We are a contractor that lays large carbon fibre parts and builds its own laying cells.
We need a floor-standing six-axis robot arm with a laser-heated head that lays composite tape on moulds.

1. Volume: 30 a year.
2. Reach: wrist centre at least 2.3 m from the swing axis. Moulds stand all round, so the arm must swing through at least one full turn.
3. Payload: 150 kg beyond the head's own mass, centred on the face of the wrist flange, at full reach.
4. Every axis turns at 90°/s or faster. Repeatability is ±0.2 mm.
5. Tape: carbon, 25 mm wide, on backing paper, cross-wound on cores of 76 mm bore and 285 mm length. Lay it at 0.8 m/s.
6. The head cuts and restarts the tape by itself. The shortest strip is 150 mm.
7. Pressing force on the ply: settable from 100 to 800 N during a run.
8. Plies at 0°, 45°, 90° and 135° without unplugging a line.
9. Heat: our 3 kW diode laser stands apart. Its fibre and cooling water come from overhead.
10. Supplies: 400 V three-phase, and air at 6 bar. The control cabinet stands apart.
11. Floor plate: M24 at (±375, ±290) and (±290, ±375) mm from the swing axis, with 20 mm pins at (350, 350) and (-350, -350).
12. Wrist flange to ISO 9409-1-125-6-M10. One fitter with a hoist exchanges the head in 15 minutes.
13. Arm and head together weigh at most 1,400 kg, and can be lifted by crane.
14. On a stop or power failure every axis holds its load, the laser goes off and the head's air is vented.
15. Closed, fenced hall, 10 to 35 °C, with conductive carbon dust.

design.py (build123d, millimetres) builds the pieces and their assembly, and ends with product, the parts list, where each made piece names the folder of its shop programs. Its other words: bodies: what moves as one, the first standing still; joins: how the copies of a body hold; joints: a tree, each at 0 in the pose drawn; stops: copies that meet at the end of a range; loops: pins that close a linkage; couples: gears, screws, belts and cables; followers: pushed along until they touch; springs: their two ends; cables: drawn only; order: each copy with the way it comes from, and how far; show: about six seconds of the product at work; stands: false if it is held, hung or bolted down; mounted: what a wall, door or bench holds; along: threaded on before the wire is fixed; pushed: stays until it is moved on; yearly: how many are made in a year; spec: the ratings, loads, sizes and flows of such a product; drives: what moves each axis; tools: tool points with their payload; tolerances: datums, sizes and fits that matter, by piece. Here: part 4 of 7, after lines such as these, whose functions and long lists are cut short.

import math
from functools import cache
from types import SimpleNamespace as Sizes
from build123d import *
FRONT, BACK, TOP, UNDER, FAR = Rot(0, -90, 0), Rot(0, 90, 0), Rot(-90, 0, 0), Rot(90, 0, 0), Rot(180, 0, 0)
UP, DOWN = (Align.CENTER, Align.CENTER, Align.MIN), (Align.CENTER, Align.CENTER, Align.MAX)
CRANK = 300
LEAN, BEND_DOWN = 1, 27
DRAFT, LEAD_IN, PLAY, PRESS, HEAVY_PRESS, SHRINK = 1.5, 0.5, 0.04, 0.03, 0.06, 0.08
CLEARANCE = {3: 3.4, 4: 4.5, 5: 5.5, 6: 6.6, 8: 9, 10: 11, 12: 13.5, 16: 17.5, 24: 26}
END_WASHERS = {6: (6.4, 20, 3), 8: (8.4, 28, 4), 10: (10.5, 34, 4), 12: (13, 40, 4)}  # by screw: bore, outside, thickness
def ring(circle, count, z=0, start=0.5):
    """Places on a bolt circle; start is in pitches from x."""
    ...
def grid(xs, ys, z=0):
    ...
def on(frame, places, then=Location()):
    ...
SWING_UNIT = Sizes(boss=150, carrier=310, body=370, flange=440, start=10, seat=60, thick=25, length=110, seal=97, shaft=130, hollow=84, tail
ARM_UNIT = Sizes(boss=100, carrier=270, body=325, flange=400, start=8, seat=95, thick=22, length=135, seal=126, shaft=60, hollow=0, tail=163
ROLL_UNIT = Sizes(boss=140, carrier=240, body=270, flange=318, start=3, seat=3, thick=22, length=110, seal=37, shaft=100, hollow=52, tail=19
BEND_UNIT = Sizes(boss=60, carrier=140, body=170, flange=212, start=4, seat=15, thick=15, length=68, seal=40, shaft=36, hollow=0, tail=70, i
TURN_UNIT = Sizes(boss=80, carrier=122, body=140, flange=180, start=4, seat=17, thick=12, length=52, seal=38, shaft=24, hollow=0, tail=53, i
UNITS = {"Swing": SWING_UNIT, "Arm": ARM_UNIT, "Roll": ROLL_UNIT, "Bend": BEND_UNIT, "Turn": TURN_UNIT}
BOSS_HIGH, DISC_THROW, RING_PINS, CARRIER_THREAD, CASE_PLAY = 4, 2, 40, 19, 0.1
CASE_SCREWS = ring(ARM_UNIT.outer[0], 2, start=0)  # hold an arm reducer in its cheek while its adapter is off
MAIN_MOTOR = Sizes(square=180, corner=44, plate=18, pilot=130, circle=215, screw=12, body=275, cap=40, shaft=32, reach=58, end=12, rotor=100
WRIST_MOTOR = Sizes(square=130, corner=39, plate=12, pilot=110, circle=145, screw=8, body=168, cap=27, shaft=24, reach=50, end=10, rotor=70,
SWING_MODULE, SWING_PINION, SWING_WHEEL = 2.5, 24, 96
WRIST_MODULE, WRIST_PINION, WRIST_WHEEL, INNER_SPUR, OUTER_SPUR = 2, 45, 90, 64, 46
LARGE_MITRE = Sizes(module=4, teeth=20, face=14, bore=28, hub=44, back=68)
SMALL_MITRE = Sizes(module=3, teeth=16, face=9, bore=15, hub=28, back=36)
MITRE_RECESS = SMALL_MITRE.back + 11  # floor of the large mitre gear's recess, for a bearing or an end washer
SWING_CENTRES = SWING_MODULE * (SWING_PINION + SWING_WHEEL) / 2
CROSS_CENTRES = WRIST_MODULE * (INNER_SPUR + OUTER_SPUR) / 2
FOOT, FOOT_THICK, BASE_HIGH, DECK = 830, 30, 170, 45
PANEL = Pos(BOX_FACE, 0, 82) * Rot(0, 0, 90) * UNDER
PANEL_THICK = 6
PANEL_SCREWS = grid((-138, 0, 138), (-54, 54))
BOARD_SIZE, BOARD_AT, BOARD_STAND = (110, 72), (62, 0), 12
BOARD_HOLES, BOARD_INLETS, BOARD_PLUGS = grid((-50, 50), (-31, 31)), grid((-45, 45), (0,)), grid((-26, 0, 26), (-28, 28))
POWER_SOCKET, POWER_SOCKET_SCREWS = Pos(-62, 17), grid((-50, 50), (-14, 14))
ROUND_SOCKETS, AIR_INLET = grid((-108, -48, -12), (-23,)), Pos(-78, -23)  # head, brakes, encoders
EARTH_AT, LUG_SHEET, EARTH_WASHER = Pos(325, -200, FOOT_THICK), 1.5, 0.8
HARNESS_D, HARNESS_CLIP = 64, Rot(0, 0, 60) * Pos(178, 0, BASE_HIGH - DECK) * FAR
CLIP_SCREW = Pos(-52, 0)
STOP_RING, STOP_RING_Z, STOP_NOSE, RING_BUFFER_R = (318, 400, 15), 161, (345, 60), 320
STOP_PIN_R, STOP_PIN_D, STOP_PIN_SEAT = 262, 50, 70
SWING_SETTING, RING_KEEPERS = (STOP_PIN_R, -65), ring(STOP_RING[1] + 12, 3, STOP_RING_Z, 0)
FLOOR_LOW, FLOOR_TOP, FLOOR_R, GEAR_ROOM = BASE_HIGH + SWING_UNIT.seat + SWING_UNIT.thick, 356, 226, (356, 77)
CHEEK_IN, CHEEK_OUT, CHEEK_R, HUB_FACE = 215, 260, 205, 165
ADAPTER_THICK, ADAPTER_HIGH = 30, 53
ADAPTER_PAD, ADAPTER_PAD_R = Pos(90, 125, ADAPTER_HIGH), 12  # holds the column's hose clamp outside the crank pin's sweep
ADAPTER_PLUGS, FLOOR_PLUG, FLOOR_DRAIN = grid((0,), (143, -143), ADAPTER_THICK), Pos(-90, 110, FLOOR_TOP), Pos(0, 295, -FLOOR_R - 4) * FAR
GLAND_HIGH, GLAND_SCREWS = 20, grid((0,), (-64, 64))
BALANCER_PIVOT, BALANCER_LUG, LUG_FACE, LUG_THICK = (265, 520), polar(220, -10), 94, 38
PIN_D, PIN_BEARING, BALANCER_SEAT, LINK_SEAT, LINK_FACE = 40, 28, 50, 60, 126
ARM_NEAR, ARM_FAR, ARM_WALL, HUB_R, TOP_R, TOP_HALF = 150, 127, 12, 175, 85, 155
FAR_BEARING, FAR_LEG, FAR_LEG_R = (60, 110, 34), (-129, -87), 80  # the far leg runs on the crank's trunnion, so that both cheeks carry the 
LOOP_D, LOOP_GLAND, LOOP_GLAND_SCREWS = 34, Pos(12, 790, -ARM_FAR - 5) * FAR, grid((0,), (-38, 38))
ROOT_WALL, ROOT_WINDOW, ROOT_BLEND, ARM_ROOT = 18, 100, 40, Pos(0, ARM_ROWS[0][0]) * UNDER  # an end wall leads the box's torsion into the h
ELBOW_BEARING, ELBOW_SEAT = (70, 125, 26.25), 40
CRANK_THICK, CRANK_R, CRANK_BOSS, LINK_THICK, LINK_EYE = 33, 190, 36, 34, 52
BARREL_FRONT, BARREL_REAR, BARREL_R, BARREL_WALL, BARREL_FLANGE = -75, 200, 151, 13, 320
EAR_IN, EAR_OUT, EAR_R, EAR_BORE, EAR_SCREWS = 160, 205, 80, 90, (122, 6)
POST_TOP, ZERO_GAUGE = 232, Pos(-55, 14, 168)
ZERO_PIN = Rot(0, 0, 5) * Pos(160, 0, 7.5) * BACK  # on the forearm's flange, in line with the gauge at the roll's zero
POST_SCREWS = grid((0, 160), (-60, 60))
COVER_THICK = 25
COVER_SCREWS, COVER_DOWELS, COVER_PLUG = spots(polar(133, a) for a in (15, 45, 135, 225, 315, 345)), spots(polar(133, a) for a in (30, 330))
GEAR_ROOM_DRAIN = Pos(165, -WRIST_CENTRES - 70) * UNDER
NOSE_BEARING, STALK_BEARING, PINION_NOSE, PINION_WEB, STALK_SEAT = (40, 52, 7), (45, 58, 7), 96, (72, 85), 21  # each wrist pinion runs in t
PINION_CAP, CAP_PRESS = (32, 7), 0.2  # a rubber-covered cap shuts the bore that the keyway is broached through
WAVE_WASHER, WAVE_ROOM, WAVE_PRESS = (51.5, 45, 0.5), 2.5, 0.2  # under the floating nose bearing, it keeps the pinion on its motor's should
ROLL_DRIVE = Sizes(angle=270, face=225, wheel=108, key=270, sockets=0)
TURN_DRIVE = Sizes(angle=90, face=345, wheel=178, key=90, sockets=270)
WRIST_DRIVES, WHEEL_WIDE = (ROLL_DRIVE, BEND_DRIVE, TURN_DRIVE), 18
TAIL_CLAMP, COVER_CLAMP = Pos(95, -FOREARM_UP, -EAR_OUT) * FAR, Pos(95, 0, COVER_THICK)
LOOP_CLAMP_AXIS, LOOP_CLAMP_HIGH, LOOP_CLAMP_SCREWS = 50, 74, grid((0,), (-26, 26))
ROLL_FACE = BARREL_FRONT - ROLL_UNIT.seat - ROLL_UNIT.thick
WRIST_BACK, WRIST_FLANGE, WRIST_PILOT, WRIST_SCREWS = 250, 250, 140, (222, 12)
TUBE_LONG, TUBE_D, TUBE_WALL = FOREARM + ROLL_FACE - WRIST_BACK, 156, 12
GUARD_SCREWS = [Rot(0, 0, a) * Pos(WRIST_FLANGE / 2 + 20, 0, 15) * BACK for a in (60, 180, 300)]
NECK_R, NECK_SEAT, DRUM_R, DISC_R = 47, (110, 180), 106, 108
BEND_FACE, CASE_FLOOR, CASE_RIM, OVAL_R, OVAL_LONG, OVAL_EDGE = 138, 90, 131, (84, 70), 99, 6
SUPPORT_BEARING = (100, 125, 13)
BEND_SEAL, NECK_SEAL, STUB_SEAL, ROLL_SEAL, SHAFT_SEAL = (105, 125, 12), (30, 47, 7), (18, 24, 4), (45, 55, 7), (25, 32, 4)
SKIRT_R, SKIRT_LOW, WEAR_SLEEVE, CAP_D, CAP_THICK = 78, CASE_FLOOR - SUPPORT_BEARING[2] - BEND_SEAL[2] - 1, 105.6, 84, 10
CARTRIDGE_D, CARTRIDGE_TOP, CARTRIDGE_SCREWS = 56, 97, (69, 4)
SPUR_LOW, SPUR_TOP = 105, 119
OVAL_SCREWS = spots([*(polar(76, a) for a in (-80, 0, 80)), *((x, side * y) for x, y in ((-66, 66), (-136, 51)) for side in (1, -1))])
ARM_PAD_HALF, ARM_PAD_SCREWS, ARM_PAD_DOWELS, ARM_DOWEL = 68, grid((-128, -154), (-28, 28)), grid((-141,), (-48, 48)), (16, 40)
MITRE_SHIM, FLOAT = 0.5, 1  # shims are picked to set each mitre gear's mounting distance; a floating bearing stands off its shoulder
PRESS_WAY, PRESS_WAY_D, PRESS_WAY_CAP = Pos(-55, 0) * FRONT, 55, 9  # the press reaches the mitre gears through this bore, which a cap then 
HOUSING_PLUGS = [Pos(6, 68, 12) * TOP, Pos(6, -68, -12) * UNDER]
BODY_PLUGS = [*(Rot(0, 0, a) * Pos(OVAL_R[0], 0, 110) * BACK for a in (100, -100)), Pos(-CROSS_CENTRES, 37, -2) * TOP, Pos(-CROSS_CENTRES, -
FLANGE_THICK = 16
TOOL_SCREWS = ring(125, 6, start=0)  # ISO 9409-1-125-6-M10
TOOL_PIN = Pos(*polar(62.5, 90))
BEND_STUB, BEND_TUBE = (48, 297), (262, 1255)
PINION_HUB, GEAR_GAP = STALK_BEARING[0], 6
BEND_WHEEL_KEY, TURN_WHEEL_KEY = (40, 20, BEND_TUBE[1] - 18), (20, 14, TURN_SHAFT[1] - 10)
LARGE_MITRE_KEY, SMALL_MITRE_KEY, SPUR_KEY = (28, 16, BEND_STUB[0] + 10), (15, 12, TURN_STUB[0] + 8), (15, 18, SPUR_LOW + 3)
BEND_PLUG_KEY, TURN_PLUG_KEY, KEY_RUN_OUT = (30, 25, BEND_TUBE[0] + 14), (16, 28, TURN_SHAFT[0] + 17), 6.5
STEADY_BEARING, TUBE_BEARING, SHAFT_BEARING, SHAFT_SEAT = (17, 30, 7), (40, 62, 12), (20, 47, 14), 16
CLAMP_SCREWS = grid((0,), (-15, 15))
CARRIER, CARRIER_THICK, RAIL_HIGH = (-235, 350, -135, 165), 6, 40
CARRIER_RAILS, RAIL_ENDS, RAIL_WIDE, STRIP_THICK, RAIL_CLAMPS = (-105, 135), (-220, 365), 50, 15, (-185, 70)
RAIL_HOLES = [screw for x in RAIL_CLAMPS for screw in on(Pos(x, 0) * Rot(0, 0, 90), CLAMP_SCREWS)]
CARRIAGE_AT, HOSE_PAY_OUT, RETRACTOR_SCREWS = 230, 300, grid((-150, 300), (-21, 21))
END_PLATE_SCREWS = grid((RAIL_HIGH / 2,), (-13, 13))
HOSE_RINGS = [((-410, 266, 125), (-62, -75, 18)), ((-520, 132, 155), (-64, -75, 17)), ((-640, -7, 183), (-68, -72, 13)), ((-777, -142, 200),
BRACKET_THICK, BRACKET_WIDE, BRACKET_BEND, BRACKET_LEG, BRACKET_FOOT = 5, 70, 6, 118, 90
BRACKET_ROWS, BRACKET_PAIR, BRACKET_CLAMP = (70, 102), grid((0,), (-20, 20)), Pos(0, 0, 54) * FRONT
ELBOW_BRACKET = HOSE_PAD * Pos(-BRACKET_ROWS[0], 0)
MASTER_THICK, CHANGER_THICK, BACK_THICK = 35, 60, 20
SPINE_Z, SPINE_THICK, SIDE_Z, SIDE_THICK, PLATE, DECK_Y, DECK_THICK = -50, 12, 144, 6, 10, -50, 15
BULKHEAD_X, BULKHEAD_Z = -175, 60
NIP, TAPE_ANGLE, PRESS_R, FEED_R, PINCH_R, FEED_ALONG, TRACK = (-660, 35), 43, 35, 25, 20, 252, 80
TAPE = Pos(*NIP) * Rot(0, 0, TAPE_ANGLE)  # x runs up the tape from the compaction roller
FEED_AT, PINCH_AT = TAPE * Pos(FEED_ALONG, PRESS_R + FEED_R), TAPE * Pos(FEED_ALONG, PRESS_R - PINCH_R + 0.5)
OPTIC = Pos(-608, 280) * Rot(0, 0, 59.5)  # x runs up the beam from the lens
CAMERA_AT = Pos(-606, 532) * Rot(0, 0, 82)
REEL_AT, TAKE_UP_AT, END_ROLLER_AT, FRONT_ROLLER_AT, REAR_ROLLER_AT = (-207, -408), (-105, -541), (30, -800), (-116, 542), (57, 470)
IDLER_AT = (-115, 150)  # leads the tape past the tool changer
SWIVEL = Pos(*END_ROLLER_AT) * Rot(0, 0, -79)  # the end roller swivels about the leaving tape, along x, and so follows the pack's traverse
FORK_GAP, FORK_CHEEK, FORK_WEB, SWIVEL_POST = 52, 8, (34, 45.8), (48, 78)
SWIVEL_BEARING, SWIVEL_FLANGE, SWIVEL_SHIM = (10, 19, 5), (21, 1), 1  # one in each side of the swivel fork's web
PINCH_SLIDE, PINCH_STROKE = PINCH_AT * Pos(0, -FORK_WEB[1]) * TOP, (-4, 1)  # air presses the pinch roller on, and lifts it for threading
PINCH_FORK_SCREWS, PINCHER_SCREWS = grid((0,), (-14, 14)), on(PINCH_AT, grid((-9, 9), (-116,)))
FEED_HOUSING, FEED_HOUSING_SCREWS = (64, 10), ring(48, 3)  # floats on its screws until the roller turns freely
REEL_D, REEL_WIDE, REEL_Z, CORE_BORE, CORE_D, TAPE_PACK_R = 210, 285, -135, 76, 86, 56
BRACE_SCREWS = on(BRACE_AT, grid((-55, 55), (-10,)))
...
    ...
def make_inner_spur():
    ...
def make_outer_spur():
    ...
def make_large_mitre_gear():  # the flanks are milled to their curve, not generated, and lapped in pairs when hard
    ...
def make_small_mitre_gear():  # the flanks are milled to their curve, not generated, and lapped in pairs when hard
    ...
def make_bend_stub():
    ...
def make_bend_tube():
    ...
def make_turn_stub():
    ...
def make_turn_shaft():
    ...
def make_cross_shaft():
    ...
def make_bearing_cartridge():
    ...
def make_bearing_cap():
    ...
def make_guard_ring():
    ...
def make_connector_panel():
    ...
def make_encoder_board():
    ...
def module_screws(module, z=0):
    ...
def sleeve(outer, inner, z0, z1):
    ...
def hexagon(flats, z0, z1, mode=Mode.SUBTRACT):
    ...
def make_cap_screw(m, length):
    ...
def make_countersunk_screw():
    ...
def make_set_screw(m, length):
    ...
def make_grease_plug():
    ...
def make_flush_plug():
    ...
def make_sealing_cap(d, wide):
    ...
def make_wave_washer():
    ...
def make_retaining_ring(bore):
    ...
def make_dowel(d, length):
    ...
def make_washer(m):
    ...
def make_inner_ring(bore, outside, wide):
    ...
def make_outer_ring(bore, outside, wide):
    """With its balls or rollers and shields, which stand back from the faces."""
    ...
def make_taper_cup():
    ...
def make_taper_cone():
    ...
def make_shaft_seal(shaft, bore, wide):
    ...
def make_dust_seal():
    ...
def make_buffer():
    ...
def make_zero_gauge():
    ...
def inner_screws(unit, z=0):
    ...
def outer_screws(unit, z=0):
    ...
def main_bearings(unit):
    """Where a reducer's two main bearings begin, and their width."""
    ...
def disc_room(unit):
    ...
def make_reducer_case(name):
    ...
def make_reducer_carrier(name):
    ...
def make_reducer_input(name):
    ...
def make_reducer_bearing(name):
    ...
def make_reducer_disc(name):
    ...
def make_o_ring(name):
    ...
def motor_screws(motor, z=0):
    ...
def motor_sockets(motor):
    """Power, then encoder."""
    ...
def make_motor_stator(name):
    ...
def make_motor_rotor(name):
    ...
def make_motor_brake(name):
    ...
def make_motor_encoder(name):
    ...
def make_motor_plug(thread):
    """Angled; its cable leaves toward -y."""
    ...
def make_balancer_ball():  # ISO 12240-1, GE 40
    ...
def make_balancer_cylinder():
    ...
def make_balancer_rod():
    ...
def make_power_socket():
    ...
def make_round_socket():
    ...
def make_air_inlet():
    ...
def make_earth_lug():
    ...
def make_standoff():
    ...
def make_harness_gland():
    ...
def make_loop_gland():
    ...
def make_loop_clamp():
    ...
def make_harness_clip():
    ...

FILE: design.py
def make_changer_master():
    with BuildPart() as master:
        turned((0, -6), *steps((80 - PLAY, -6, 0), (160, 0, MASTER_THICK), (60, MASTER_THICK, MASTER_THICK + 18)), (0, MASTER_THICK + 18), edge=1)
        cleared(on(Pos(0, 0, MASTER_THICK), TOOL_SCREWS), 10, MASTER_THICK, 14)
        slab(TOOL_PIN * oval((0, -1), 5 + PLAY / 2, (0, 1), 5 + PLAY / 2), 0, 11, mode=Mode.SUBTRACT)  # the dowel only clocks it
    return master.part


def make_changer_plate():
    with BuildPart() as plate:
        turned(*steps((160, MASTER_THICK, CHANGER_THICK), (60, CHANGER_THICK, MASTER_THICK)), edge=1)
        tapped(on(Pos(0, 0, CHANGER_THICK), CHANGER_SCREWS), 10, 18)
        drilled([Pos(80, 0, (MASTER_THICK + CHANGER_THICK) / 2) * BACK], 14, 12)  # for the lock's key
    return plate.part


def port_pitch(module):
    return (module.long - 10) // module.ports


def make_module(module):
    """A box with a row of ports on its near side."""
    with BuildPart() as box:
        slab(panel(-module.wide / 2, module.wide / 2, -module.long / 2, module.long / 2, 4), 0, module.high, edge=2)
        with Locations(Pos(module.wide / 2, 0, module.high / 2) * BACK):
            with GridLocations(0, port_pitch(module), 1, module.ports):
                Cylinder(6, 8, align=UP)
        cleared(module_screws(module, module.high), 5, module.high, module.high - 20)
    return box.part


def make_terminal_box():
    with BuildPart() as box:
        add(make_module(TERMINAL_BOX))
        drilled([VALVE_FUSE], 12, 10)
    return box.part


def make_fuse_holder():
    with BuildPart() as holder:
        turned((0, -8), *steps((12, -8, 0), (15, 0, FUSE_LONG - 6), (9, FUSE_LONG - 6, FUSE_LONG)), (0, FUSE_LONG))
    return holder.part


def air_knife_ends():
    return [screw * side * Pos(0, 0, TRACK / 2) for side in (Location(), FAR) for screw in AIR_KNIFE_SCREWS]


def make_air_knife():
    """It blows on the tyre's trailing side, away from the hot tape."""
    lip, back = AIR_KNIFE
    with BuildPart() as knife:
        slab(outline((lip, -9), (lip + 6, -12), (back, -12, 2), (back, 12, 2), (lip + 8, 12, 2), (lip, -5)), -TRACK / 2, TRACK / 2)
        slab(panel(lip, lip + 4, -7.25, -6.75), -35, 35, mode=Mode.SUBTRACT)
        tapped(air_knife_ends(), 5, 11)
    return knife.part


def make_stroke_sensor():
    with BuildPart() as sensor:
        slab(panel(-8, 8, -26, 26, 3), 0, 12, edge=1)
        holes(STROKE_SENSOR_SCREWS, CLEARANCE[4])
    return sensor.part


def make_regulator():
    with BuildPart() as regulator:
        slab(panel(-210, -150, -188, -148, 4), -45, 0)
        turned((0, -245), (42, -245, 12), (42, -215), *steps((50, -215, -150), (36, -150, -112)), (0, -112), at=Pos(0, -168, -55) * BACK, edge=2)
        tapped(REGULATOR_SCREWS, 6, 12)
    return regulator.part


def make_pressure_switch():
    with BuildPart() as switch:
        slab(panel(-202, -138, -236, -198, 4), 0, 22, edge=2)
        holes(SWITCH_SCREWS, CLEARANCE[5])
    return switch.part


def make_laser_optic():
    with BuildPart() as optic:
        for start, end, half, r in ((0, 78, 35, 8), (78, 86, 39, 6), (86, 135, 37, 8), (355, 480, 27, 8)):
            slab(panel(-half, half, -half, half, r), start, end, at=BACK)
        slab(panel(-TRACK / 2, TRACK / 2, -38, 56, 6), 135, 270, at=BACK)
        turned((0, 270), *steps((66, 270, 300), (52, 300, 345), (60, 345, 355), (46, 355, 520), (38, 520, 690)), (0, 690), at=BACK, edge=2)
        drilled([Rot(0, 0, BEAM_TURN) * Pos(-6, 0) * FRONT], 56, 16)  # a wedge prism turns the beam into the nip
        tapped(on(Pos(0, 0, -TRACK / 2), OPTIC_SCREWS, FAR), 6, 12)
        tapped(on(Pos(0, 0, TRACK / 2), PYROMETER_SCREWS), 5, 12)
    return optic.part


def make_fibre_guard():
    with BuildPart() as guard:
        turned((38, 665), (64, 665, 4), (96, 690, 24), (96, 725, 24), (64, 750, 4), (38, 750), at=BACK)
    return guard.part


def make_pyrometer():
    """On a lockable ball foot, aimed where the beam meets the ply."""
    ball = Vector(PYROMETER_BALL)
    sight = Plane(ball, z_dir=(OPTIC.inverse() * Pos(*HOT_SPOT)).position - ball).location
    with BuildPart() as pyrometer:
        slab(panel(150, 210, -32, 42, 8), TRACK / 2, TRACK / 2 + 6)
        slab(disc(12, PYROMETER_BALL[:2]), TRACK / 2, ball.Z)
        turned((0, -38), (46, -38, 6), (46, 38, 6), *steps((24, 38, 58)), (0, 58), at=sight)
        holes(PYROMETER_SCREWS, CLEARANCE[5])
    return pyrometer.part


def make_tension_sensor():
    with BuildPart() as axle:
        turned((0, 0), *steps((15.8, 0, SHORT_ROLLER - 2), (24, SHORT_ROLLER - 2, SHORT_ROLLER + 3)), (0, SHORT_ROLLER + 3))
        tapped([FAR], 8, 18)
    return axle.part


def make_thermal_camera():
    with BuildPart() as camera:
        slab(panel(-40, 42, -21, 21, 5), 0, 50, edge=3)
        turned((0, 38), *steps((36, 38, 68), (28, 68, 64)), (0, 64), at=Pos(0, 0, 28) * FRONT)
        tapped(on(Location(), CAMERA_SCREWS, FAR), 6, 12)
    return camera.part


def make_gear_motor():
    with BuildPart() as motor:
        turned((0, -115), (56, -115, 6), (56, -45), *steps((52, -45, 0), (26, 0, 3), (12.1, 3, -8), (30, -8, -20.1)), (0, -20.1))
        tapped(GEAR_MOTOR_SCREWS, 4, 12)
    return motor.part


def make_gear_motor_shaft():
    with BuildPart() as shaft:
        turned((0, -20), *steps((29, -20, -8.1), (12, -8.1, 38)), (0, 38))
        slab(panel(5, 7, -6, 6), 16, 38, mode=Mode.SUBTRACT)
    return shaft.part


def make_spool_bush():
    bore, outside, flange, thick = SPOOL_BUSH
    with BuildPart() as bush:
        turned(*steps((outside, -PLATE, 0), (flange, 0, thick), (bore, thick, -PLATE)), edge=0.3)
    return bush.part


def make_chuck_screw():
    """DIN 464, M8 x 25."""
    with BuildPart() as screw:
        turned((0, -25), *steps((8, -25, 0), (16, 0, 12), (30, 12, 18)), (0, 18))
    return screw.part


def make_shoulder_screw(long):
    """ISO 7379, 10 across, M8."""
    with BuildPart() as screw:
        turned((0, -13), *steps((8, -13, 0), (10 - PLAY, 0, long), (16, long, long + 7)), (0, long + 7), edge=0.3)
        hexagon(5, long + 3, long + 7)
    return screw.part


def make_lifting_eye():
    """DIN 580, M10."""
    with BuildPart() as eye:
        turned((0, -17), *steps((10, -17, 0), (25, 0, 8)), (0, 8))
        with Locations(Pos(0, 0, 22.5) * TOP):
            Torus(17.5, 5)
    return eye.part


def make_reel_brake():
    with BuildPart() as brake:
        turned((0, -55), *steps((96, -55, -40), (120, -40, 0), (40, 0, 4), (20.1, 4, -15), (80, -15, -35.1)), (0, -35.1), edge=1)
        tapped(BRAKE_SCREWS, 6, 15)
    return brake.part


def make_reel_brake_shaft():
    with BuildPart() as shaft:
        turned((0, -35), *steps((79, -35, -15.1), (20, -15.1, 63)), (0, 63))
        slab(panel(9, 11, -10, 10), 25, 63, mode=Mode.SUBTRACT)
    return shaft.part


def twin_bores(frame, apart, rod, bore, back, forth):
    """The two bores of a guided cylinder whose nose is at z = 0."""
    sink(on(frame, grid((-apart, apart), (0,))), *steps((rod + 0.1, 0, forth - PISTON[0]), (bore + 0.1, forth - PISTON[0], -back - PISTON[1])))


def twin_rods(frame, apart, rod, bore, out):
    for place in on(frame, grid((-apart, apart), (0,))):
        turned((0, -PISTON[1]), *steps((bore, -PISTON[1], -PISTON[0]), (rod, -PISTON[0], out)), (0, out), at=place)


def make_compaction_cylinder():
    with BuildPart() as body:
        slab(panel(SPINE_Z, -SPINE_Z, -27, 27, 4), -110, 0, at=SLIDE_AT)
        twin_bores(SLIDE_AT, 23, 16, 40, SLIDE_STROKE, SLIDE_STROKE)
        tapped(on(Pos(0, 0, SPINE_Z), SLIDE_SCREWS, FAR), 8, 15)
        tapped(on(STROKE_SENSOR, STROKE_SENSOR_SCREWS), 4, 9)
    return body.part


def make_compaction_slide():
    with BuildPart() as slide:
        slab(panel(-48, 48, -24, 24, 4), SLIDE_OUT - 12, SLIDE_OUT, at=SLIDE_AT)
        twin_rods(SLIDE_AT, 23, 16, 40, SLIDE_OUT - 6)
        drilled(on(SLIDE_AT * Pos(0, 0, SLIDE_OUT), FORK_SCREWS), 6, 11)
    return slide.part


def make_cutter_cylinder():
    with BuildPart() as body:
        slab(panel(-32, 32, -12, 22, 3), -50, 0, at=CUTTER_AT)
        twin_bores(CUTTER_AT, 10, 8, 16, 0, CUTTER_STROKE)
        cleared(on(Pos(BRIDGE[0] - 34, 0), CUTTER_SCREWS), 5, 34)
    return body.part


def make_cutter_slide():
    with BuildPart() as slide:
        slab(panel(KNIFE_AT.position.X, BRIDGE[0] - 2, 48, 62), -28, 28)
        twin_rods(CUTTER_AT, 10, 8, 16, 10)
        tapped(on(KNIFE_AT, BLADE_SCREWS), 5, 10)
    return slide.part


def make_pinch_cylinder():
    with BuildPart() as body:
        slab(panel(-16, 16, -TRACK / 2, 30, 3), -78, -14, at=PINCH_SLIDE)
        twin_bores(PINCH_SLIDE * Pos(0, 0, -14) * Rot(0, 0, 90), 13, 10, 20, -PINCH_STROKE[0], PINCH_STROKE[1])
        tapped(on(Pos(0, 0, TRACK / 2), PINCHER_SCREWS), 6, 12)
    return body.part


def make_pinch_slide():
    with BuildPart() as slide:
        slab(panel(-12, 12, -28, 28, 3), -9, 0, at=PINCH_SLIDE)
        twin_rods(PINCH_SLIDE * Pos(0, 0, -14) * Rot(0, 0, 90), 13, 10, 20, 8)
        drilled(on(PINCH_SLIDE, PINCH_FORK_SCREWS), 5, 10)
    return slide.part


# ---------------------------------------------------------------- places


def up(z):
    return Pos(0, 0, z)


def spin(angle):
    return Rot(0, 0, angle)


SWING = up(BASE_HIGH)
SWING_MOTOR = Pos(SWING_CENTRES, 0, FLOOR_TOP) * spin(90)
SWING_ROTOR = Pos(SWING_CENTRES, 0, FLOOR_TOP) * spin(180 / SWING_PINION)
ARM_CASES = [COLUMN * SHOULDER * side * up(HUB_FACE) for side in (Location(), Rot(0, 180, 0))]
ARM_CARRIERS = [LOWER * side * up(HUB_FACE) for side in (Location(), FAR)]
ADAPTERS = [case * up(ARM_UNIT.seat + ARM_UNIT.thick) for case in ARM_CASES]
MAIN_MOTORS = [SWING_MOTOR, *(adapter * up(ADAPTER_HIGH) for adapter in ADAPTERS)]
PINS = [LOWER * Pos(*BALANCER_LUG, LUG_FACE) * FAR, COLUMN * Pos(*BALANCER_PIVOT, LUG_FACE) * FAR, LOWER * Pos(CRANK, 0, -HUB_FACE - CRANK_BOSS) * FAR, ELBOW * Pos(CRANK, 0, -EAR_OUT) * FAR]
PIN_ENDS = [pin * up(-shank - PIN_BEARING) * FAR for pin, shank in zip(PINS, (LUG_THICK + 5, LUG_THICK + 5, HUB_FACE + CRANK_BOSS - LINK_FACE, EAR_OUT - LINK_FACE))]
ROD_EYE, CYLINDER_EYE = ((end * up(-PIN_BEARING / 2)).position for end in PIN_ENDS[:2])
BALANCER, BALANCER_LONG = Plane(CYLINDER_EYE, x_dir=ROD_EYE - CYLINDER_EYE, z_dir=(0, -1, 0)).location, (ROD_EYE - CYLINDER_EYE).length
LINK = LOWER * Pos(CRANK, 0, -LINK_FACE - (LINK_THICK - PIN_BEARING) / 2) * spin(90)
BUFFERS = [*on(LOWER, buffer_places()), COLUMN * crank_buffer(), *on(up(STOP_RING_Z), ring_buffers())]
GLANDS = [up(FLOOR_TOP), LOWER * ARM_ROOT]
EARS = [ELBOW * side * up(EAR_OUT) for side in (Location(), FAR)]
ELBOW_SEATS = [ear * up(TOP_HALF - ELBOW_SEAT - EAR_OUT) for ear in EARS]
ROLL, TUBE, COVER = UPPER * BACK * up(ROLL_FACE), UPPER * FRONT * up(-ROLL_FACE), UPPER * BACK * up(BARREL_REAR)
GUARD = TUBE * up(TUBE_LONG - 30)
WHEELS = [UPPER * BACK * up(drive.wheel) * spin(TURN_DRIVE.angle) for drive in WRIST_DRIVES]
WRIST_MOTORS = [COVER * wrist_motor_place(drive) * spin(drive.sockets) for drive in WRIST_DRIVES]
WRIST_ROTORS = [COVER * wrist_motor_place(drive) * spin(drive.key) for drive in WRIST_DRIVES]
NOSES = [rotor * up(PINION_NOSE - drive.face) for rotor, drive in zip(WRIST_ROTORS, WRIST_DRIVES)]
SHAFT_LINE, NECK = WRIST * BACK * spin(TURN_DRIVE.angle), WRIST * BACK
# Each wrist gear is turned so that its teeth lie in the gaps of the one before
INNER_PHASE = 180 / SMALL_MITRE.teeth
OUTER_PHASE = ((180 + BEND_DOWN - INNER_PHASE) * INNER_SPUR + 180) / OUTER_SPUR
CARTRIDGES = [WRIST, BEND * Pos(-CROSS_CENTRES, 0)]
CROSS = [CARTRIDGES[0] * spin(INNER_PHASE), CARTRIDGES[1] * spin(OUTER_PHASE)]
BEND_MITRE, TURN_MITRE = WRIST * FAR * spin(180 / LARGE_MITRE.teeth), CARTRIDGES[1] * FRONT * spin(INNER_PHASE - OUTER_PHASE)
BEND_CASE, BEND_CARRIER, TURN_CASE, FLANGE = WRIST * up(-BEND_FACE), BEND * up(-BEND_FACE), HEAD * BACK * up(FLANGE_THICK), HEAD * FRONT
BOARD = PANEL * Pos(*BOARD_AT, -BOARD_STAND) * FAR
CARRIER_AT = UPPER * TOP * up(POST_TOP)
RAILS = [CARRIER_AT * Pos(0, y, CARRIER_THICK) for y in CARRIER_RAILS]
BACK_PLATE, BULKHEAD = FLANGE * up(CHANGER_THICK), FLANGE * up(-BULKHEAD_X - DECK_THICK)
BRACKETS = [ADAPTERS[1] * ADAPTER_PAD * spin(-90) * FAR * Pos(-BRACKET_ROWS[1], 0, -BRACKET_THICK), UPPER * ELBOW_BRACKET, BACK_PLATE * HOSE_BRACKET_AT * Pos(-BRACKET_ROWS[1], 0, -BRACKET_THICK)]
CLAMPS = [BRACKETS[0] * BRACKET_CLAMP, BRACKETS[1] * BRACKET_CLAMP, BRACKETS[2] * BRACKET_CLAMP * spin(90), *(RAILS[1] * Pos(x, 0, RAIL_HIGH + STRIP_THICK) * spin(90) for x in RAIL_CLAMPS)]
HOSE_GUIDE, END_PLATE = RAILS[0] * Pos(RAIL_CLAMPS[0], 0, RAIL_HIGH + STRIP_THICK) * spin(90), CARRIER_AT * Pos(RAIL_ENDS[0], 0, CARRIER_THICK) * FRONT
RINGS = [UPPER * Plane(at, z_dir=way).location for at, way in HOSE_RINGS]
PLUGS = [plug for motors, motor in ((MAIN_MOTORS, MAIN_MOTOR), (WRIST_MOTORS, WRIST_MOTOR)) for place in motors for plug in on(place, motor_sockets(motor))]
SPINE, REEL_PLATE, SHELF = HEAD * up(SPINE_Z - SPINE_THICK), HEAD * up(REEL_PLATE_Z - SPINE_THICK), HEAD * TOP * up(DECK_Y - PLATE)
TRACK_AT, REEL, TAKE_UP = HEAD * TAPE, HEAD * Pos(*REEL_AT, REEL_Z), HEAD * Pos(*TAKE_UP_AT)
CUTTER = TRACK_AT * CUTTER_SIDE
ROLLERS = [HEAD * Pos(*NIP), HEAD * PINCH_AT]
GEAR_MOTORS = [HEAD * FEED_AT * up(SPINE_Z), TAKE_UP * up(WINDER_Z)]
FORKS, LID, DECK_TOP, SPOOL_END = [ROLLERS[1] * spin(-90), HEAD * SWIVEL], CUTTER * Pos(0, SLOT_TOP) * TOP, SHELF * up(PLATE + DECK_THICK), TAKE_UP * up(SPOOL_ENDS[1] + SPOOL_FLANGE[1])
AXLES = [HEAD * Pos(*FRONT_ROLLER_AT, SPINE_Z + PLATE), SPINE * Pos(*REAR_ROLLER_AT)]
LOOP_CLAMPS, SENSOR_ARM = [UPPER * TAIL_CLAMP, COVER * COVER_CLAMP], HEAD * SENSOR_ARM_AT * up(REEL_PLATE_Z)
MODULES = [*((BACK_PLATE * up(BACK_THICK), module) for module in (IO_MODULE, VALVE_BLOCK, TERMINAL_BOX)), (BULKHEAD * up(DECK_THICK), BUS_COUPLER), (DECK_TOP, DUMP_VALVE), (DECK_TOP, FORCE_VALVE),
           (HEAD * up(SPINE_Z), TAPE_SENSOR), (SENSOR_ARM * up(PLATE), REEL_SENSOR)]
SWIVEL_SEATS = [FORKS[1] * Pos(x, END_DRUM / 2) * side * up(-SWIVEL_FLANGE[1]) for x, side in zip(FORK_WEB, (BACK, FRONT))]
AXLE_ENDS = [AXLES[0] * up(SHORT_ROLLER - 2), AXLES[1] * up(LONG_ROLLER - 2), SPOOL_END]
IDLER = HEAD * Pos(*IDLER_AT, SPINE_Z)
LIFTING = HEAD * up(REEL_PLATE_Z) * FAR
SHAFT_END = SWING_ROTOR * FAR * up(MAIN_MOTOR.reach + 1)
LARGE_MITRES, SMALL_MITRES = [SHAFT_LINE, BEND_MITRE], [SHAFT_LINE, *CROSS, TURN_MITRE]
# The mitre gears of the two wrist reducers slide onto their keys, and an end screw draws each against its shim, so that no press loads the reducer's bearings
BEND_INPUT_END, TURN_INPUT_END = BEND_MITRE * up(MITRE_RECESS) * FAR, TURN_MITRE * up(mitre_rim(SMALL_MITRE)[0][1]) * FAR
FLUSH_PLUGS = [UPPER * GEAR_ROOM_DRAIN, *on(WRIST, HOUSING_PLUGS), *on(BEND, BODY_PLUGS), COLUMN * FLOOR_DRAIN]

# Ball and roller bearings: type, sizes, places
BEARINGS = {
    "Link bearing": ("sealed spherical roller bearing BS2-2208-2RS", (PIN_D, 80, PIN_BEARING), [end * FAR for end in PIN_ENDS[2:]]),
    "Far bearing": ("sealed spherical roller bearing BS2-2212-2RS, C0 166 kN", FAR_BEARING, [LOWER * up(FAR_LEG[0] + 1)]),
    "Tube bearing": ("sealed ball bearing 61908 C3", TUBE_BEARING, WHEELS[:1]),
    "Shaft bearing": ("sealed ball bearing 6204", SHAFT_BEARING, [WHEELS[1] * up(SHAFT_SEAT)]),
    "Nose bearing": ("ball bearing 61808 C3", NOSE_BEARING, NOSES),
    "Stalk bearing": ("ball bearing 61809", STALK_BEARING, on(Location(), WRIST_ROTORS, up(-STALK_SEAT))),
    "Steady bearing": ("sealed ball bearing 61903 C3", STEADY_BEARING, [NECK * up(BEND_STUB[1] + FLOAT)]),
    "Neck bearing": ("sealed ball bearing 6006 C3", (30, 55, 13), [NECK * up(NECK_SEAT[0]), NECK * up(NECK_SEAT[1] - 13)]),
    "Stub bearing": ("sealed ball bearing 6202 C4", (15, 35, 11), [NECK * up(SMALL_MITRE.back)]),
    "Cross bearing": ("ball bearing 6002 C3", (15, 32, 9), [cross * up(z) for cross in CROSS for z in (SMALL_MITRE.back, CARTRIDGE_TOP - 9)]),
    "Support bearing": ("sealed thin section bearing 61820 C3", SUPPORT_BEARING, [WRIST * up(CASE_FLOOR - SUPPORT_BEARING[2])]),
    "Feed bearing": ("sealed ball bearing 6001", (12, 28, 8), [HEAD * FEED_AT * up(52)]),
    "Swivel bearing": ("shielded flanged ball bearing F6800", SWIVEL_BEARING, SWIVEL_SEATS),
}

# Socket cap screws, 12.9: thread, length, places
SCREWS = {
    "Swing carrier screw": (16, 120, on(SWING, inner_screws(SWING_UNIT, SWING_UNIT.grip))),
    "Swing wheel screw": (8, 25, on(SWING, ring(*SWING_UNIT.wheel[:2], SWING_UNIT.tail + 11))),
    "Column screw": (12, 100, outer_screws(SWING_UNIT, FLOOR_TOP - 23)),
    "Hub screw": (16, 140, [s for carrier in ARM_CARRIERS for s in on(carrier, inner_screws(ARM_UNIT, ARM_UNIT.grip))]),
    "Arm case screw": (8, 30, [s for case in ARM_CASES for s in on(case * up(ARM_UNIT.seat + ARM_UNIT.thick - 9), CASE_SCREWS)]),
    "Gland screw": (8, 30, [s for gland in GLANDS for s in on(gland * up(GLAND_HIGH), GLAND_SCREWS)]),
    "Clip screw": (8, 16, [HARNESS_CLIP * CLIP_SCREW * up(3)]),
    "Loop gland screw": (8, 30, on(LOWER * LOOP_GLAND * up(GLAND_HIGH), LOOP_GLAND_SCREWS)),
    "Loop clamp screw": (6, 80, [screw for clamp in LOOP_CLAMPS for screw in on(clamp * up(LOOP_CLAMP_HIGH - 6), LOOP_CLAMP_SCREWS)]),
    "Adapter screw": (12, 60, [s for adapter in ADAPTERS for s in on(adapter, outer_screws(ARM_UNIT, ADAPTER_THICK - 12))]),
    "Swing motor screw": (12, 30, on(SWING_MOTOR, motor_screws(MAIN_MOTOR, MAIN_MOTOR.plate))),
    "Arm motor screw": (12, 35, [s for motor in MAIN_MOTORS[1:] for s in on(motor, motor_screws(MAIN_MOTOR, MAIN_MOTOR.plate))]),
    "Wrist motor screw": (8, 25, [s for motor in WRIST_MOTORS for s in on(motor, motor_screws(WRIST_MOTOR, WRIST_MOTOR.plate))]),
    "Pin screw, thread lock": (12, 25, [end * up(5) for end in PIN_ENDS]),
    "Swing pinion screw, thread lock": (12, 25, [SHAFT_END * up(END_WASHERS[12][2])]),
    "Elbow pin screw, thread lock": (10, 30, [s for ear in EARS for s in on(ear, ring(*EAR_SCREWS, 7.5))]),
    "Roll case screw": (10, 30, on(ROLL, outer_screws(ROLL_UNIT, ROLL_UNIT.seat + 10), FAR)),
    "Roll wheel screw": (6, 35, on(WHEELS[0], ring(*ROLL_UNIT.wheel[:2], WHEEL_WIDE - 12))),
    "Forearm screw": (10, 40, on(TUBE, inner_screws(ROLL_UNIT, 25))),
    "Gear cover screw": (10, 40, on(COVER * up(COVER_THICK - 4), COVER_SCREWS)),
    "Turn wheel screw, thread lock": (8, 16, [WHEELS[2] * up(WHEEL_WIDE + END_WASHERS[8][2])]),

    "Wrist screw": (10, 40, on(WRIST * FRONT * up(20 - WRIST_BACK), ring(*WRIST_SCREWS))),
    "Bearing cap screw": (5, 20, on(NECK, ring(*CARTRIDGE_SCREWS, NECK_SEAT[1] + CAP_THICK))),
    "Cartridge screw": (5, 16, [s for cartridge in CARTRIDGES for s in on(cartridge, ring(*CARTRIDGE_SCREWS, CARTRIDGE_TOP))]),
    "Spur screw, thread lock": (6, 12, [cross * up(SPUR_TOP + END_WASHERS[6][2]) for cross in CROSS]),
    "Bend input screw, thread lock": (10, 20, [BEND_INPUT_END * up(END_WASHERS[10][2])]),
    "Turn input screw, thread lock": (6, 12, [TURN_INPUT_END * up(END_WASHERS[6][2])]),
    "Bend case screw": (8, 30, on(BEND_CASE, outer_screws(BEND_UNIT, BEND_UNIT.seat), FAR)),
    "Wrist arm screw": (10, 30, on(BEND_CARRIER * FAR * up(14), inner_screws(BEND_UNIT))),
    "Arm pad screw": (10, 40, on(BEND_CARRIER * FAR * up(14), ARM_PAD_SCREWS)),
    "Oval cover screw": (5, 16, on(BEND * up(CASE_RIM + 4), OVAL_SCREWS)),
    "Turn case screw": (8, 30, on(TURN_CASE, outer_screws(TURN_UNIT, TURN_UNIT.seat), FAR)),
    "Flange screw": (8, 20, on(FLANGE, inner_screws(TURN_UNIT, -8.5))),
    "Panel screw": (6, 16, on(PANEL * up(PANEL_THICK), PANEL_SCREWS)),
    "Earth screw": (8, 12, [EARTH_AT * up(LUG_SHEET + EARTH_WASHER)]),
    "Socket screw": (4, 10, on(PANEL * POWER_SOCKET * up(PANEL_THICK + 4), POWER_SOCKET_SCREWS)),
    "Board screw": (3, 8, on(BOARD * up(1.6), BOARD_HOLES)),
    "Carrier screw, thread lock": (10, 25, on(CARRIER_AT * up(CARRIER_THICK), POST_SCREWS)),
    "Rail screw": (8, 80, on(RAILS[1] * up(-CARRIER_THICK), RAIL_HOLES, FAR)),
    "Retractor screw": (5, 16, on(RAILS[0] * up(-CARRIER_THICK), RETRACTOR_SCREWS, FAR)),
    "End plate screw": (6, 16, [s for y in CARRIER_RAILS for s in on(END_PLATE * Pos(0, y, BRACKET_THICK), END_PLATE_SCREWS)]),
    "Bracket screw": (8, 16, [*on(BRACKETS[0] * Pos(BRACKET_ROWS[1], 0), BRACKET_PAIR, FAR), *on(BRACKETS[1] * Pos(BRACKET_ROWS[0], 0, BRACKET_THICK), BRACKET_PAIR), *on(BRACKETS[2] * Pos(BRACKET_ROWS[1], 0), BRACKET_PAIR, FAR)]),
    "Clamp screw": (8, 25, [s for clamp in CLAMPS[:3] for s in on(clamp * up(-BRACKET_THICK), CLAMP_SCREWS, FAR)]),
    "Changer screw": (10, 35, on(FLANGE * up(MASTER_THICK - 14), TOOL_SCREWS)),
    "Back plate screw": (10, 35, on(BACK_PLATE * up(BACK_THICK), CHANGER_SCREWS)),
    "Spine screw": (8, 30, on(SPINE, BACK_SCREWS, FAR)),
    "Deck screw": (6, 25, on(SPINE, DECK_SCREWS, FAR)),
    "Side plate screw": (6, 20, on(HEAD * up(SIDE_Z + SIDE_THICK), DECK_SCREWS + BULKHEAD_SCREWS)),
    "Brace screw": (6, 16, on(HEAD * up(SIDE_Z + SIDE_THICK), BRACE_SCREWS)),
    "Rear tie screw": (8, 35, on(BACK_PLATE, TIE_BARS, FAR)),
    "Front tie screw": (8, 30, on(BULKHEAD * up(DECK_THICK), TIE_BARS)),
    "Module screw": (5, 30, [screw for plate, module in MODULES for screw in on(plate * module.at, module_screws(module, 20))]),
    "Shelf screw": (8, 25, on(SHELF, SHELF_SCREWS, FAR)),
    "Guard rail screw": (8, 25, on(SHELF * up(PLATE), GUARD_RAIL_SCREWS)),
    "Regulator screw": (6, 20, on(SHELF * up(PLATE), REGULATOR_SCREWS)),
    "Switch screw": (5, 30, on(SHELF * up(PLATE + 22), SWITCH_SCREWS)),
    "Beam screw": (8, 100, on(HEAD * up(REEL_PLATE_Z - 10), BEAM_TOP_SCREWS, FAR)),
    "Reel plate screw": (8, 110, on(REEL_PLATE, BEAM_LOW_SCREWS, FAR)),
    "Brake screw": (6, 25, on(REEL_PLATE * Pos(*REEL_AT, SPINE_THICK), BRAKE_SCREWS)),
    "Gear motor screw": (4, 20, [s for motor in GEAR_MOTORS for s in on(motor * up(PLATE), GEAR_MOTOR_SCREWS)]),
    "Guide post screw": (8, 25, on(HEAD * up(WINDER_Z), GUIDE_POSTS, FAR)),
    "Guide arm screw": (8, 40, on(HEAD * up(GUIDE_FACE), GUIDE_POSTS)),
    "Swivel post screw": (6, 25, on(HEAD * SWIVEL * up(REEL_PLATE_Z), SWIVEL_POST_SCREWS, FAR)),
    "Small fork screw": (5, 16, [fork * side * up(FORK_GAP / 2 + FORK_CHEEK) for fork in FORKS for side in (Location(), FAR)]),
    "Pinch fork screw": (5, 20, on(HEAD * PINCH_SLIDE * up(FORK_WEB[1] - FORK_WEB[0]), PINCH_FORK_SCREWS)),
    "Pinch cylinder screw": (6, 20, on(HEAD * up(-SPINE_Z), PINCHER_SCREWS)),
    "Feed housing screw": (5, 20, on(HEAD * FEED_AT * up(FEED_HOUSING[1] - SPINE_Z), FEED_HOUSING_SCREWS)),
    "Lid screw": (5, 12, on(LID * up(LID_THICK), LID_SCREWS + SHOE_SCREWS)),
    "Axle end screw": (8, 16, on(Location(), AXLE_ENDS, up(END_WASHERS[8][2]))),
    "Near arm screw": (8, 20, on(HEAD * up(SPINE_Z + PLATE), FRONT_ARM_SCREWS + OPTIC_ARM_SCREWS)),
    "Far arm screw": (8, 20, on(SPINE * up(-PLATE), REAR_ARM_SCREWS, FAR)),
    "Stub axle screw": (8, 25, [axle * up(-PLATE) * FAR for axle in AXLES]),
    "Idler screw": (8, 25, [IDLER * up(-SPINE_THICK) * FAR]),
    "Optic screw": (6, 20, on(HEAD * up(SPINE_Z), on(OPTIC, OPTIC_SCREWS) + on(CAMERA_AT, CAMERA_SCREWS), FAR)),
    "Pyrometer screw": (5, 16, on(HEAD * OPTIC * up(TRACK / 2 + 6), PYROMETER_SCREWS)),
    "Far post screw": (8, 40, on(SPINE, FEED_POSTS, FAR)),
    "Near post screw": (8, 25, on(HEAD * up(-SPINE_Z), FEED_POSTS)),
    "Far chute screw": (6, 20, on(HEAD * up(SPINE_Z), CHUTE_SCREWS, FAR)),
    "Near chute screw": (6, 20, on(HEAD * up(-SPINE_Z), CHUTE_SCREWS)),
    "Bridge screw": (6, 40, on(CUTTER * Pos(0, CHUTE_LOW), BRIDGE_SCREWS)),
    "Cutter screw": (5, 45, on(CUTTER * Pos(BRIDGE[0] - 34, 0), CUTTER_SCREWS)),
    "Blade screw": (5, 12, [*on(CUTTER * KNIFE_AT * up(BLADE_THICK), BLADE_SCREWS), *on(CUTTER * ANVIL_AT, BLADE_SCREWS, FAR)]),
    "Slide screw": (8, 25, on(SPINE, SLIDE_SCREWS, FAR)),
    "Fork screw": (6, 25, on(HEAD * SLIDE_AT * up(SLIDE_OUT + 15), FORK_SCREWS)),
    "Fork axle screw": (6, 20, [ROLLERS[0] * side * up(TRACK / 2 + PLATE) for side in (Location(), FAR)]),
    "Air knife screw": (5, 20, on(ROLLERS[0], air_knife_ends(), up(PLATE))),
    "Stroke sensor screw": (4, 20, on(HEAD * STROKE_SENSOR * up(12), STROKE_SENSOR_SCREWS)),
    "Sensor arm screw": (5, 20, on(SENSOR_ARM * up(PLATE), SENSOR_ARM_SCREWS)),
    "Aim block screw": (5, 20, on(HEAD * AIM_BLOCK * up(SPINE_THICK), AIM_BLOCK_SCREWS)),
}
SET_SCREWS = [HEAD * FEED_AT * Pos(5 + 6, 0, FEED_SET_Z) * BACK, TAKE_UP * Pos(5 + 6, 0, WINDER_Z + 29) * BACK, REEL * Pos(9 + 6, 0, MANDREL_SET_Z) * BACK]


def placed(places, piece):
    return [place * piece for place in places]


def screws(name):
    m, length, places = SCREWS[name]
    return placed(places, make_cap_screw(m, length))


def inner_rings(name):
    return placed(BEARINGS[name][2], make_inner_ring(*BEARINGS[name][1]))


def outer_rings(name):
    return placed(BEARINGS[name][2], make_outer_ring(*BEARINGS[name][1]))


def reducer_bearings(name, cases):
    return placed([case * up(z) for case in cases for z in main_bearings(UNITS[name])[:2]], make_reducer_bearing(name))


def reducer_discs(name, carriers):
    """Two discs, thrown 180 degrees apart."""
    low, high = disc_room(UNITS[name])
    return placed([carrier * Pos(x, 0, z) for carrier in carriers for x, z in ((DISC_THROW, low), (-DISC_THROW, (low + high) / 2 + 1))], make_reducer_disc(name))


if __name__ == "__main__":
    assembly = Compound(children=[
        Location() * make_base(),  # Base-1
        SWING * make_cable_tube(),  # Cable tube-1
        HARNESS_CLIP * make_harness_clip(),  # Harness clip-1
        *placed(GLANDS, make_harness_gland()),  # Harness gland
        up(STOP_RING_Z) * make_stop_ring(),  # Stop ring-1
        *placed(RING_KEEPERS, make_shoulder_screw(16)),  # Ring keeper screw
        Pos(STOP_PIN_R, 0, FLOOR_LOW + 7) * make_stop_pin(),  # Stop pin-1
        PANEL * make_connector_panel(),  # Connector panel-1
        PANEL * POWER_SOCKET * up(PANEL_THICK) * make_power_socket(),  # Power socket-1
        *placed(on(PANEL * up(PANEL_THICK), ROUND_SOCKETS), make_round_socket()),  # Signal socket
        PANEL * AIR_INLET * up(PANEL_THICK) * make_air_inlet(),  # Air inlet-1
        EARTH_AT * make_earth_lug(),  # Earth lug-1
        EARTH_AT * up(LUG_SHEET) * sleeve(15, 8.4, 0, EARTH_WASHER),  # Earth lock washer-1
        *placed(on(BOARD * up(-BOARD_STAND), BOARD_HOLES), make_standoff()),  # Standoff
        BOARD * make_encoder_board(),  # Encoder board-1
        SWING * make_reducer_case("Swing"),  # Swing reducer case-1
        SWING * make_reducer_carrier("Swing"),  # Swing reducer carrier-1
        SWING * make_reducer_input("Swing"),  # Swing reducer input-1
        *reducer_bearings("Swing", [SWING]),  # Swing main bearing
        *reducer_discs("Swing", [SWING]),  # Swing cycloid disc
        SWING * up(SWING_UNIT.seal) * make_o_ring("Swing"),  # Swing O-ring-1
        SWING * up(SWING_UNIT.tail) * make_swing_wheel(),  # Swing wheel-1
        SWING_ROTOR * make_swing_pinion(),  # Swing pinion-1
        SHAFT_END * make_washer(12),  # Swing pinion washer-1
        COLUMN * make_column(),  # Column-1
        up(FLOOR_TOP - 1) * FAR * make_shaft_seal(80, 100, 10),  # Tube seal-1
        *placed(ARM_CASES, make_reducer_case("Arm")),  # Arm reducer case
        *placed(ARM_CARRIERS, make_reducer_carrier("Arm")),  # Arm reducer carrier
        *placed(ARM_CASES, make_reducer_input("Arm")),  # Arm reducer input
        *reducer_bearings("Arm", ARM_CASES),  # Arm main bearing
        *reducer_discs("Arm", ARM_CARRIERS),  # Arm cycloid disc
        *placed(on(Location(), ARM_CASES, up(ARM_UNIT.seal)), make_o_ring("Arm")),  # Arm O-ring
        ARM_CASES[0] * make_dust_seal(),  # Dust seal-1
        *placed(ADAPTERS, make_motor_adapter()),  # Motor adapter
        *placed(on(Location(), ADAPTERS, up(ADAPTER_HIGH - 9) * FAR), make_shaft_seal(60, 80, 8)),  # Input seal
        *placed(MAIN_MOTORS, make_motor_stator("Main")),  # Main motor stator
        *placed([SWING_ROTOR, *MAIN_MOTORS[1:]], make_motor_rotor("Main")),  # Main motor rotor
        *placed(MAIN_MOTORS, make_motor_brake("Main")),  # Main motor brake
        *placed(on(Location(), MAIN_MOTORS, up(MAIN_MOTOR.body)), make_motor_encoder("Main")),  # Main motor encoder
        *placed(PLUGS[0:6:2], make_motor_plug(40)),  # Main power plug
        *placed(PLUGS[6::2], make_motor_plug(23)),  # Wrist power plug
        *placed(PLUGS[1::2], make_motor_plug(17)),  # Encoder plug
        *placed([plug for adapter in ADAPTERS for plug in on(adapter, ADAPTER_PLUGS)], make_grease_plug()),  # Grease plug
        *placed([FLOOR_PLUG, COVER * COVER_PLUG], make_grease_plug()),  # Oil plug
        LOWER * make_lower_arm(),  # Lower arm-1
        *placed(BUFFERS, make_buffer()),  # Stop buffer
        BALANCER * make_balancer_cylinder(),  # Balancer cylinder-1
        BALANCER * Pos(BALANCER_LONG, 0) * make_balancer_rod(),  # Balancer rod-1
        *placed([BALANCER * Pos(BALANCER_LONG, 0), BALANCER], make_balancer_ball()),  # Balancer ball
        LOWER * up(-HUB_FACE) * make_crank(),  # Crank-1
        LINK * make_link(),  # Link-1
        *placed(PINS[:2], make_short_pin()),  # Short pin
        PINS[2] * make_crank_pin(),  # Crank pin-1
        PINS[3] * make_long_pin(),  # Long pin-1
        *placed(PIN_ENDS, make_pin_plate()),  # Pin plate
        *placed(ELBOW_SEATS, make_taper_cup()),  # Elbow bearing outer ring
        *placed(ELBOW_SEATS, make_taper_cone()),  # Elbow bearing inner ring
        *placed(on(Location(), ELBOW_SEATS, up(ELBOW_SEAT - 1) * FAR), make_shaft_seal(EAR_BORE, ELBOW_BEARING[1], 12)),  # Elbow seal
        *placed(EARS, make_elbow_pin()),  # Elbow pin
        *placed(EARS, make_elbow_shim()),  # Elbow shim
        *placed(EARS, make_elbow_cap()),  # Elbow cap
        *placed(on(Location(), EARS, up(25)), make_countersunk_screw()),  # Elbow cap screw
        UPPER * make_elbow_housing(),  # Elbow housing-1
        UPPER * ZERO_GAUGE * make_zero_gauge(),  # Zero gauge-1
        COVER * make_gear_cover(),  # Gear cover-1
        *placed(on(COVER * up(-14), COVER_DOWELS), make_dowel(8, 24)),  # Cover dowel
        LOWER * LOOP_GLAND * make_loop_gland(),  # Loop gland-1
        *placed(LOOP_CLAMPS, make_loop_clamp()),  # Loop clamp
        *placed(WRIST_MOTORS, make_motor_stator("Wrist")),  # Wrist motor stator
        *placed(WRIST_ROTORS, make_motor_rotor("Wrist")),  # Wrist motor rotor
        *placed(WRIST_MOTORS, make_motor_brake("Wrist")),  # Wrist motor brake
        *placed(on(Location(), WRIST_MOTORS, up(WRIST_MOTOR.body)), make_motor_encoder("Wrist")),  # Wrist motor encoder
        *placed(on(Location(), WRIST_MOTORS, up(-6) * FAR), make_shaft_seal(PINION_HUB, 62, 8)),  # Pinion seal
        WRIST_ROTORS[0] * make_roll_pinion(),  # Roll pinion-1
        WRIST_ROTORS[1] * make_bend_pinion(),  # Bend pinion-1
        WRIST_ROTORS[2] * make_turn_pinion(),  # Turn pinion-1
        *placed(on(Location(), NOSES, up(1) * FAR), make_sealing_cap(PINION_CAP[0] + CAP_PRESS, PINION_CAP[1])),  # Pinion cap
        *placed(on(Location(), NOSES, up(-WAVE_ROOM - WAVE_PRESS)), make_wave_washer()),  # Nose wave washer
        WHEELS[0] * make_roll_wheel(),  # Roll wheel-1
        WHEELS[1] * make_bend_wheel(),  # Bend wheel-1
        WHEELS[2] * make_turn_wheel(),  # Turn wheel-1
        WHEELS[2] * up(WHEEL_WIDE) * make_washer(8),  # Turn wheel washer-1
        ROLL * make_reducer_case("Roll"),  # Roll reducer case-1
        ROLL * make_reducer_carrier("Roll"),  # Roll reducer carrier-1
        ROLL * spin(ROLL_DRIVE.angle) * make_reducer_input("Roll"),  # Roll reducer input-1
        *reducer_bearings("Roll", [ROLL]),  # Roll main bearing
        ROLL * up(ROLL_UNIT.seal) * make_o_ring("Roll"),  # Roll O-ring-1
        TUBE * make_forearm(),  # Forearm-1
        TUBE * ZERO_PIN * up(-14) * make_dowel(8 + HEAVY_PRESS, 30),  # Zero pin-1
        GUARD * make_guard_ring(),  # Guard ring-1
        *placed(on(GUARD, GUARD_SCREWS), make_set_screw(8, 20)),  # Guard set screw
        SHAFT_LINE * make_bend_tube(),  # Bend tube-1
        SHAFT_LINE * make_bend_stub(),  # Bend stub-1
        SHAFT_LINE * fitted_key(*BEND_PLUG_KEY),  # Bend feather key-1
        WHEELS[0] * up(-ROLL_SEAL[2] - 2) * make_shaft_seal(*ROLL_SEAL),  # Roll wheel seal-1
        WHEELS[0] * up(TUBE_BEARING[2]) * make_retaining_ring(TUBE_BEARING[1]),  # Tube retaining ring-1
        WHEELS[1] * up(SHAFT_SEAT + SHAFT_BEARING[2]) * make_retaining_ring(SHAFT_BEARING[1]),  # Shaft retaining ring-1
        NECK * up(BEND_TUBE[1] - SHAFT_SEAL[2] - 1) * make_shaft_seal(*SHAFT_SEAL),  # Turn shaft seal-1
        NECK * up(BEND_STUB[1] - 1) * FAR * make_shaft_seal(*STUB_SEAL),  # Turn stub seal-1
        NECK * up(NECK_SEAT[1] + CAP_THICK - 1) * FAR * make_shaft_seal(*NECK_SEAL),  # Neck seal-1
        SHAFT_LINE * make_turn_shaft(),  # Turn shaft-1
        SHAFT_LINE * make_turn_stub(),  # Turn stub-1
        SHAFT_LINE * fitted_key(*TURN_PLUG_KEY),  # Turn feather key-1
        SHAFT_LINE * fitted_key(*BEND_WHEEL_KEY),  # Bend wheel key-1
        SHAFT_LINE * fitted_key(*TURN_WHEEL_KEY),  # Turn wheel key-1

        *placed(LARGE_MITRES, fitted_key(*LARGE_MITRE_KEY)),  # Large mitre key
        *placed(SMALL_MITRES, fitted_key(*SMALL_MITRE_KEY)),  # Small key
        *placed(CROSS, fitted_key(*SPUR_KEY)),  # Spur key
        *placed(on(Location(), LARGE_MITRES, up(LARGE_MITRE.back - MITRE_SHIM)), sleeve(40, LARGE_MITRE.bore + 0.1, 0, MITRE_SHIM)),  # Large mitre shim
        *placed(on(Location(), SMALL_MITRES, up(SMALL_MITRE.back - MITRE_SHIM)), sleeve(21, SMALL_MITRE.bore + 0.1, 0, MITRE_SHIM)),  # Small mitre shim
        *placed(LARGE_MITRES, make_large_mitre_gear()),  # Large mitre gear
        *placed(SMALL_MITRES, make_small_mitre_gear()),  # Small mitre gear
        WRIST * make_wrist_housing(),  # Wrist housing-1
        WRIST * PRESS_WAY * make_sealing_cap(PRESS_WAY_D, PRESS_WAY_CAP),  # Sealing cap-1
        *placed(FLUSH_PLUGS, make_flush_plug()),  # Flush plug
        NECK * up(NECK_SEAT[1]) * make_bearing_cap(),  # Bearing cap-1
        *placed(CARTRIDGES, make_bearing_cartridge()),  # Bearing cartridge
        *placed(CROSS, make_cross_shaft()),  # Cross shaft
        CROSS[0] * up(SPUR_LOW) * make_inner_spur(),  # Inner spur-1
        CROSS[1] * up(SPUR_LOW) * make_outer_spur(),  # Outer spur-1
        *placed(on(Location(), CROSS, up(SPUR_TOP)), make_washer(6)),  # Spur washer
        BEND_CASE * make_reducer_case("Bend"),  # Bend reducer case-1
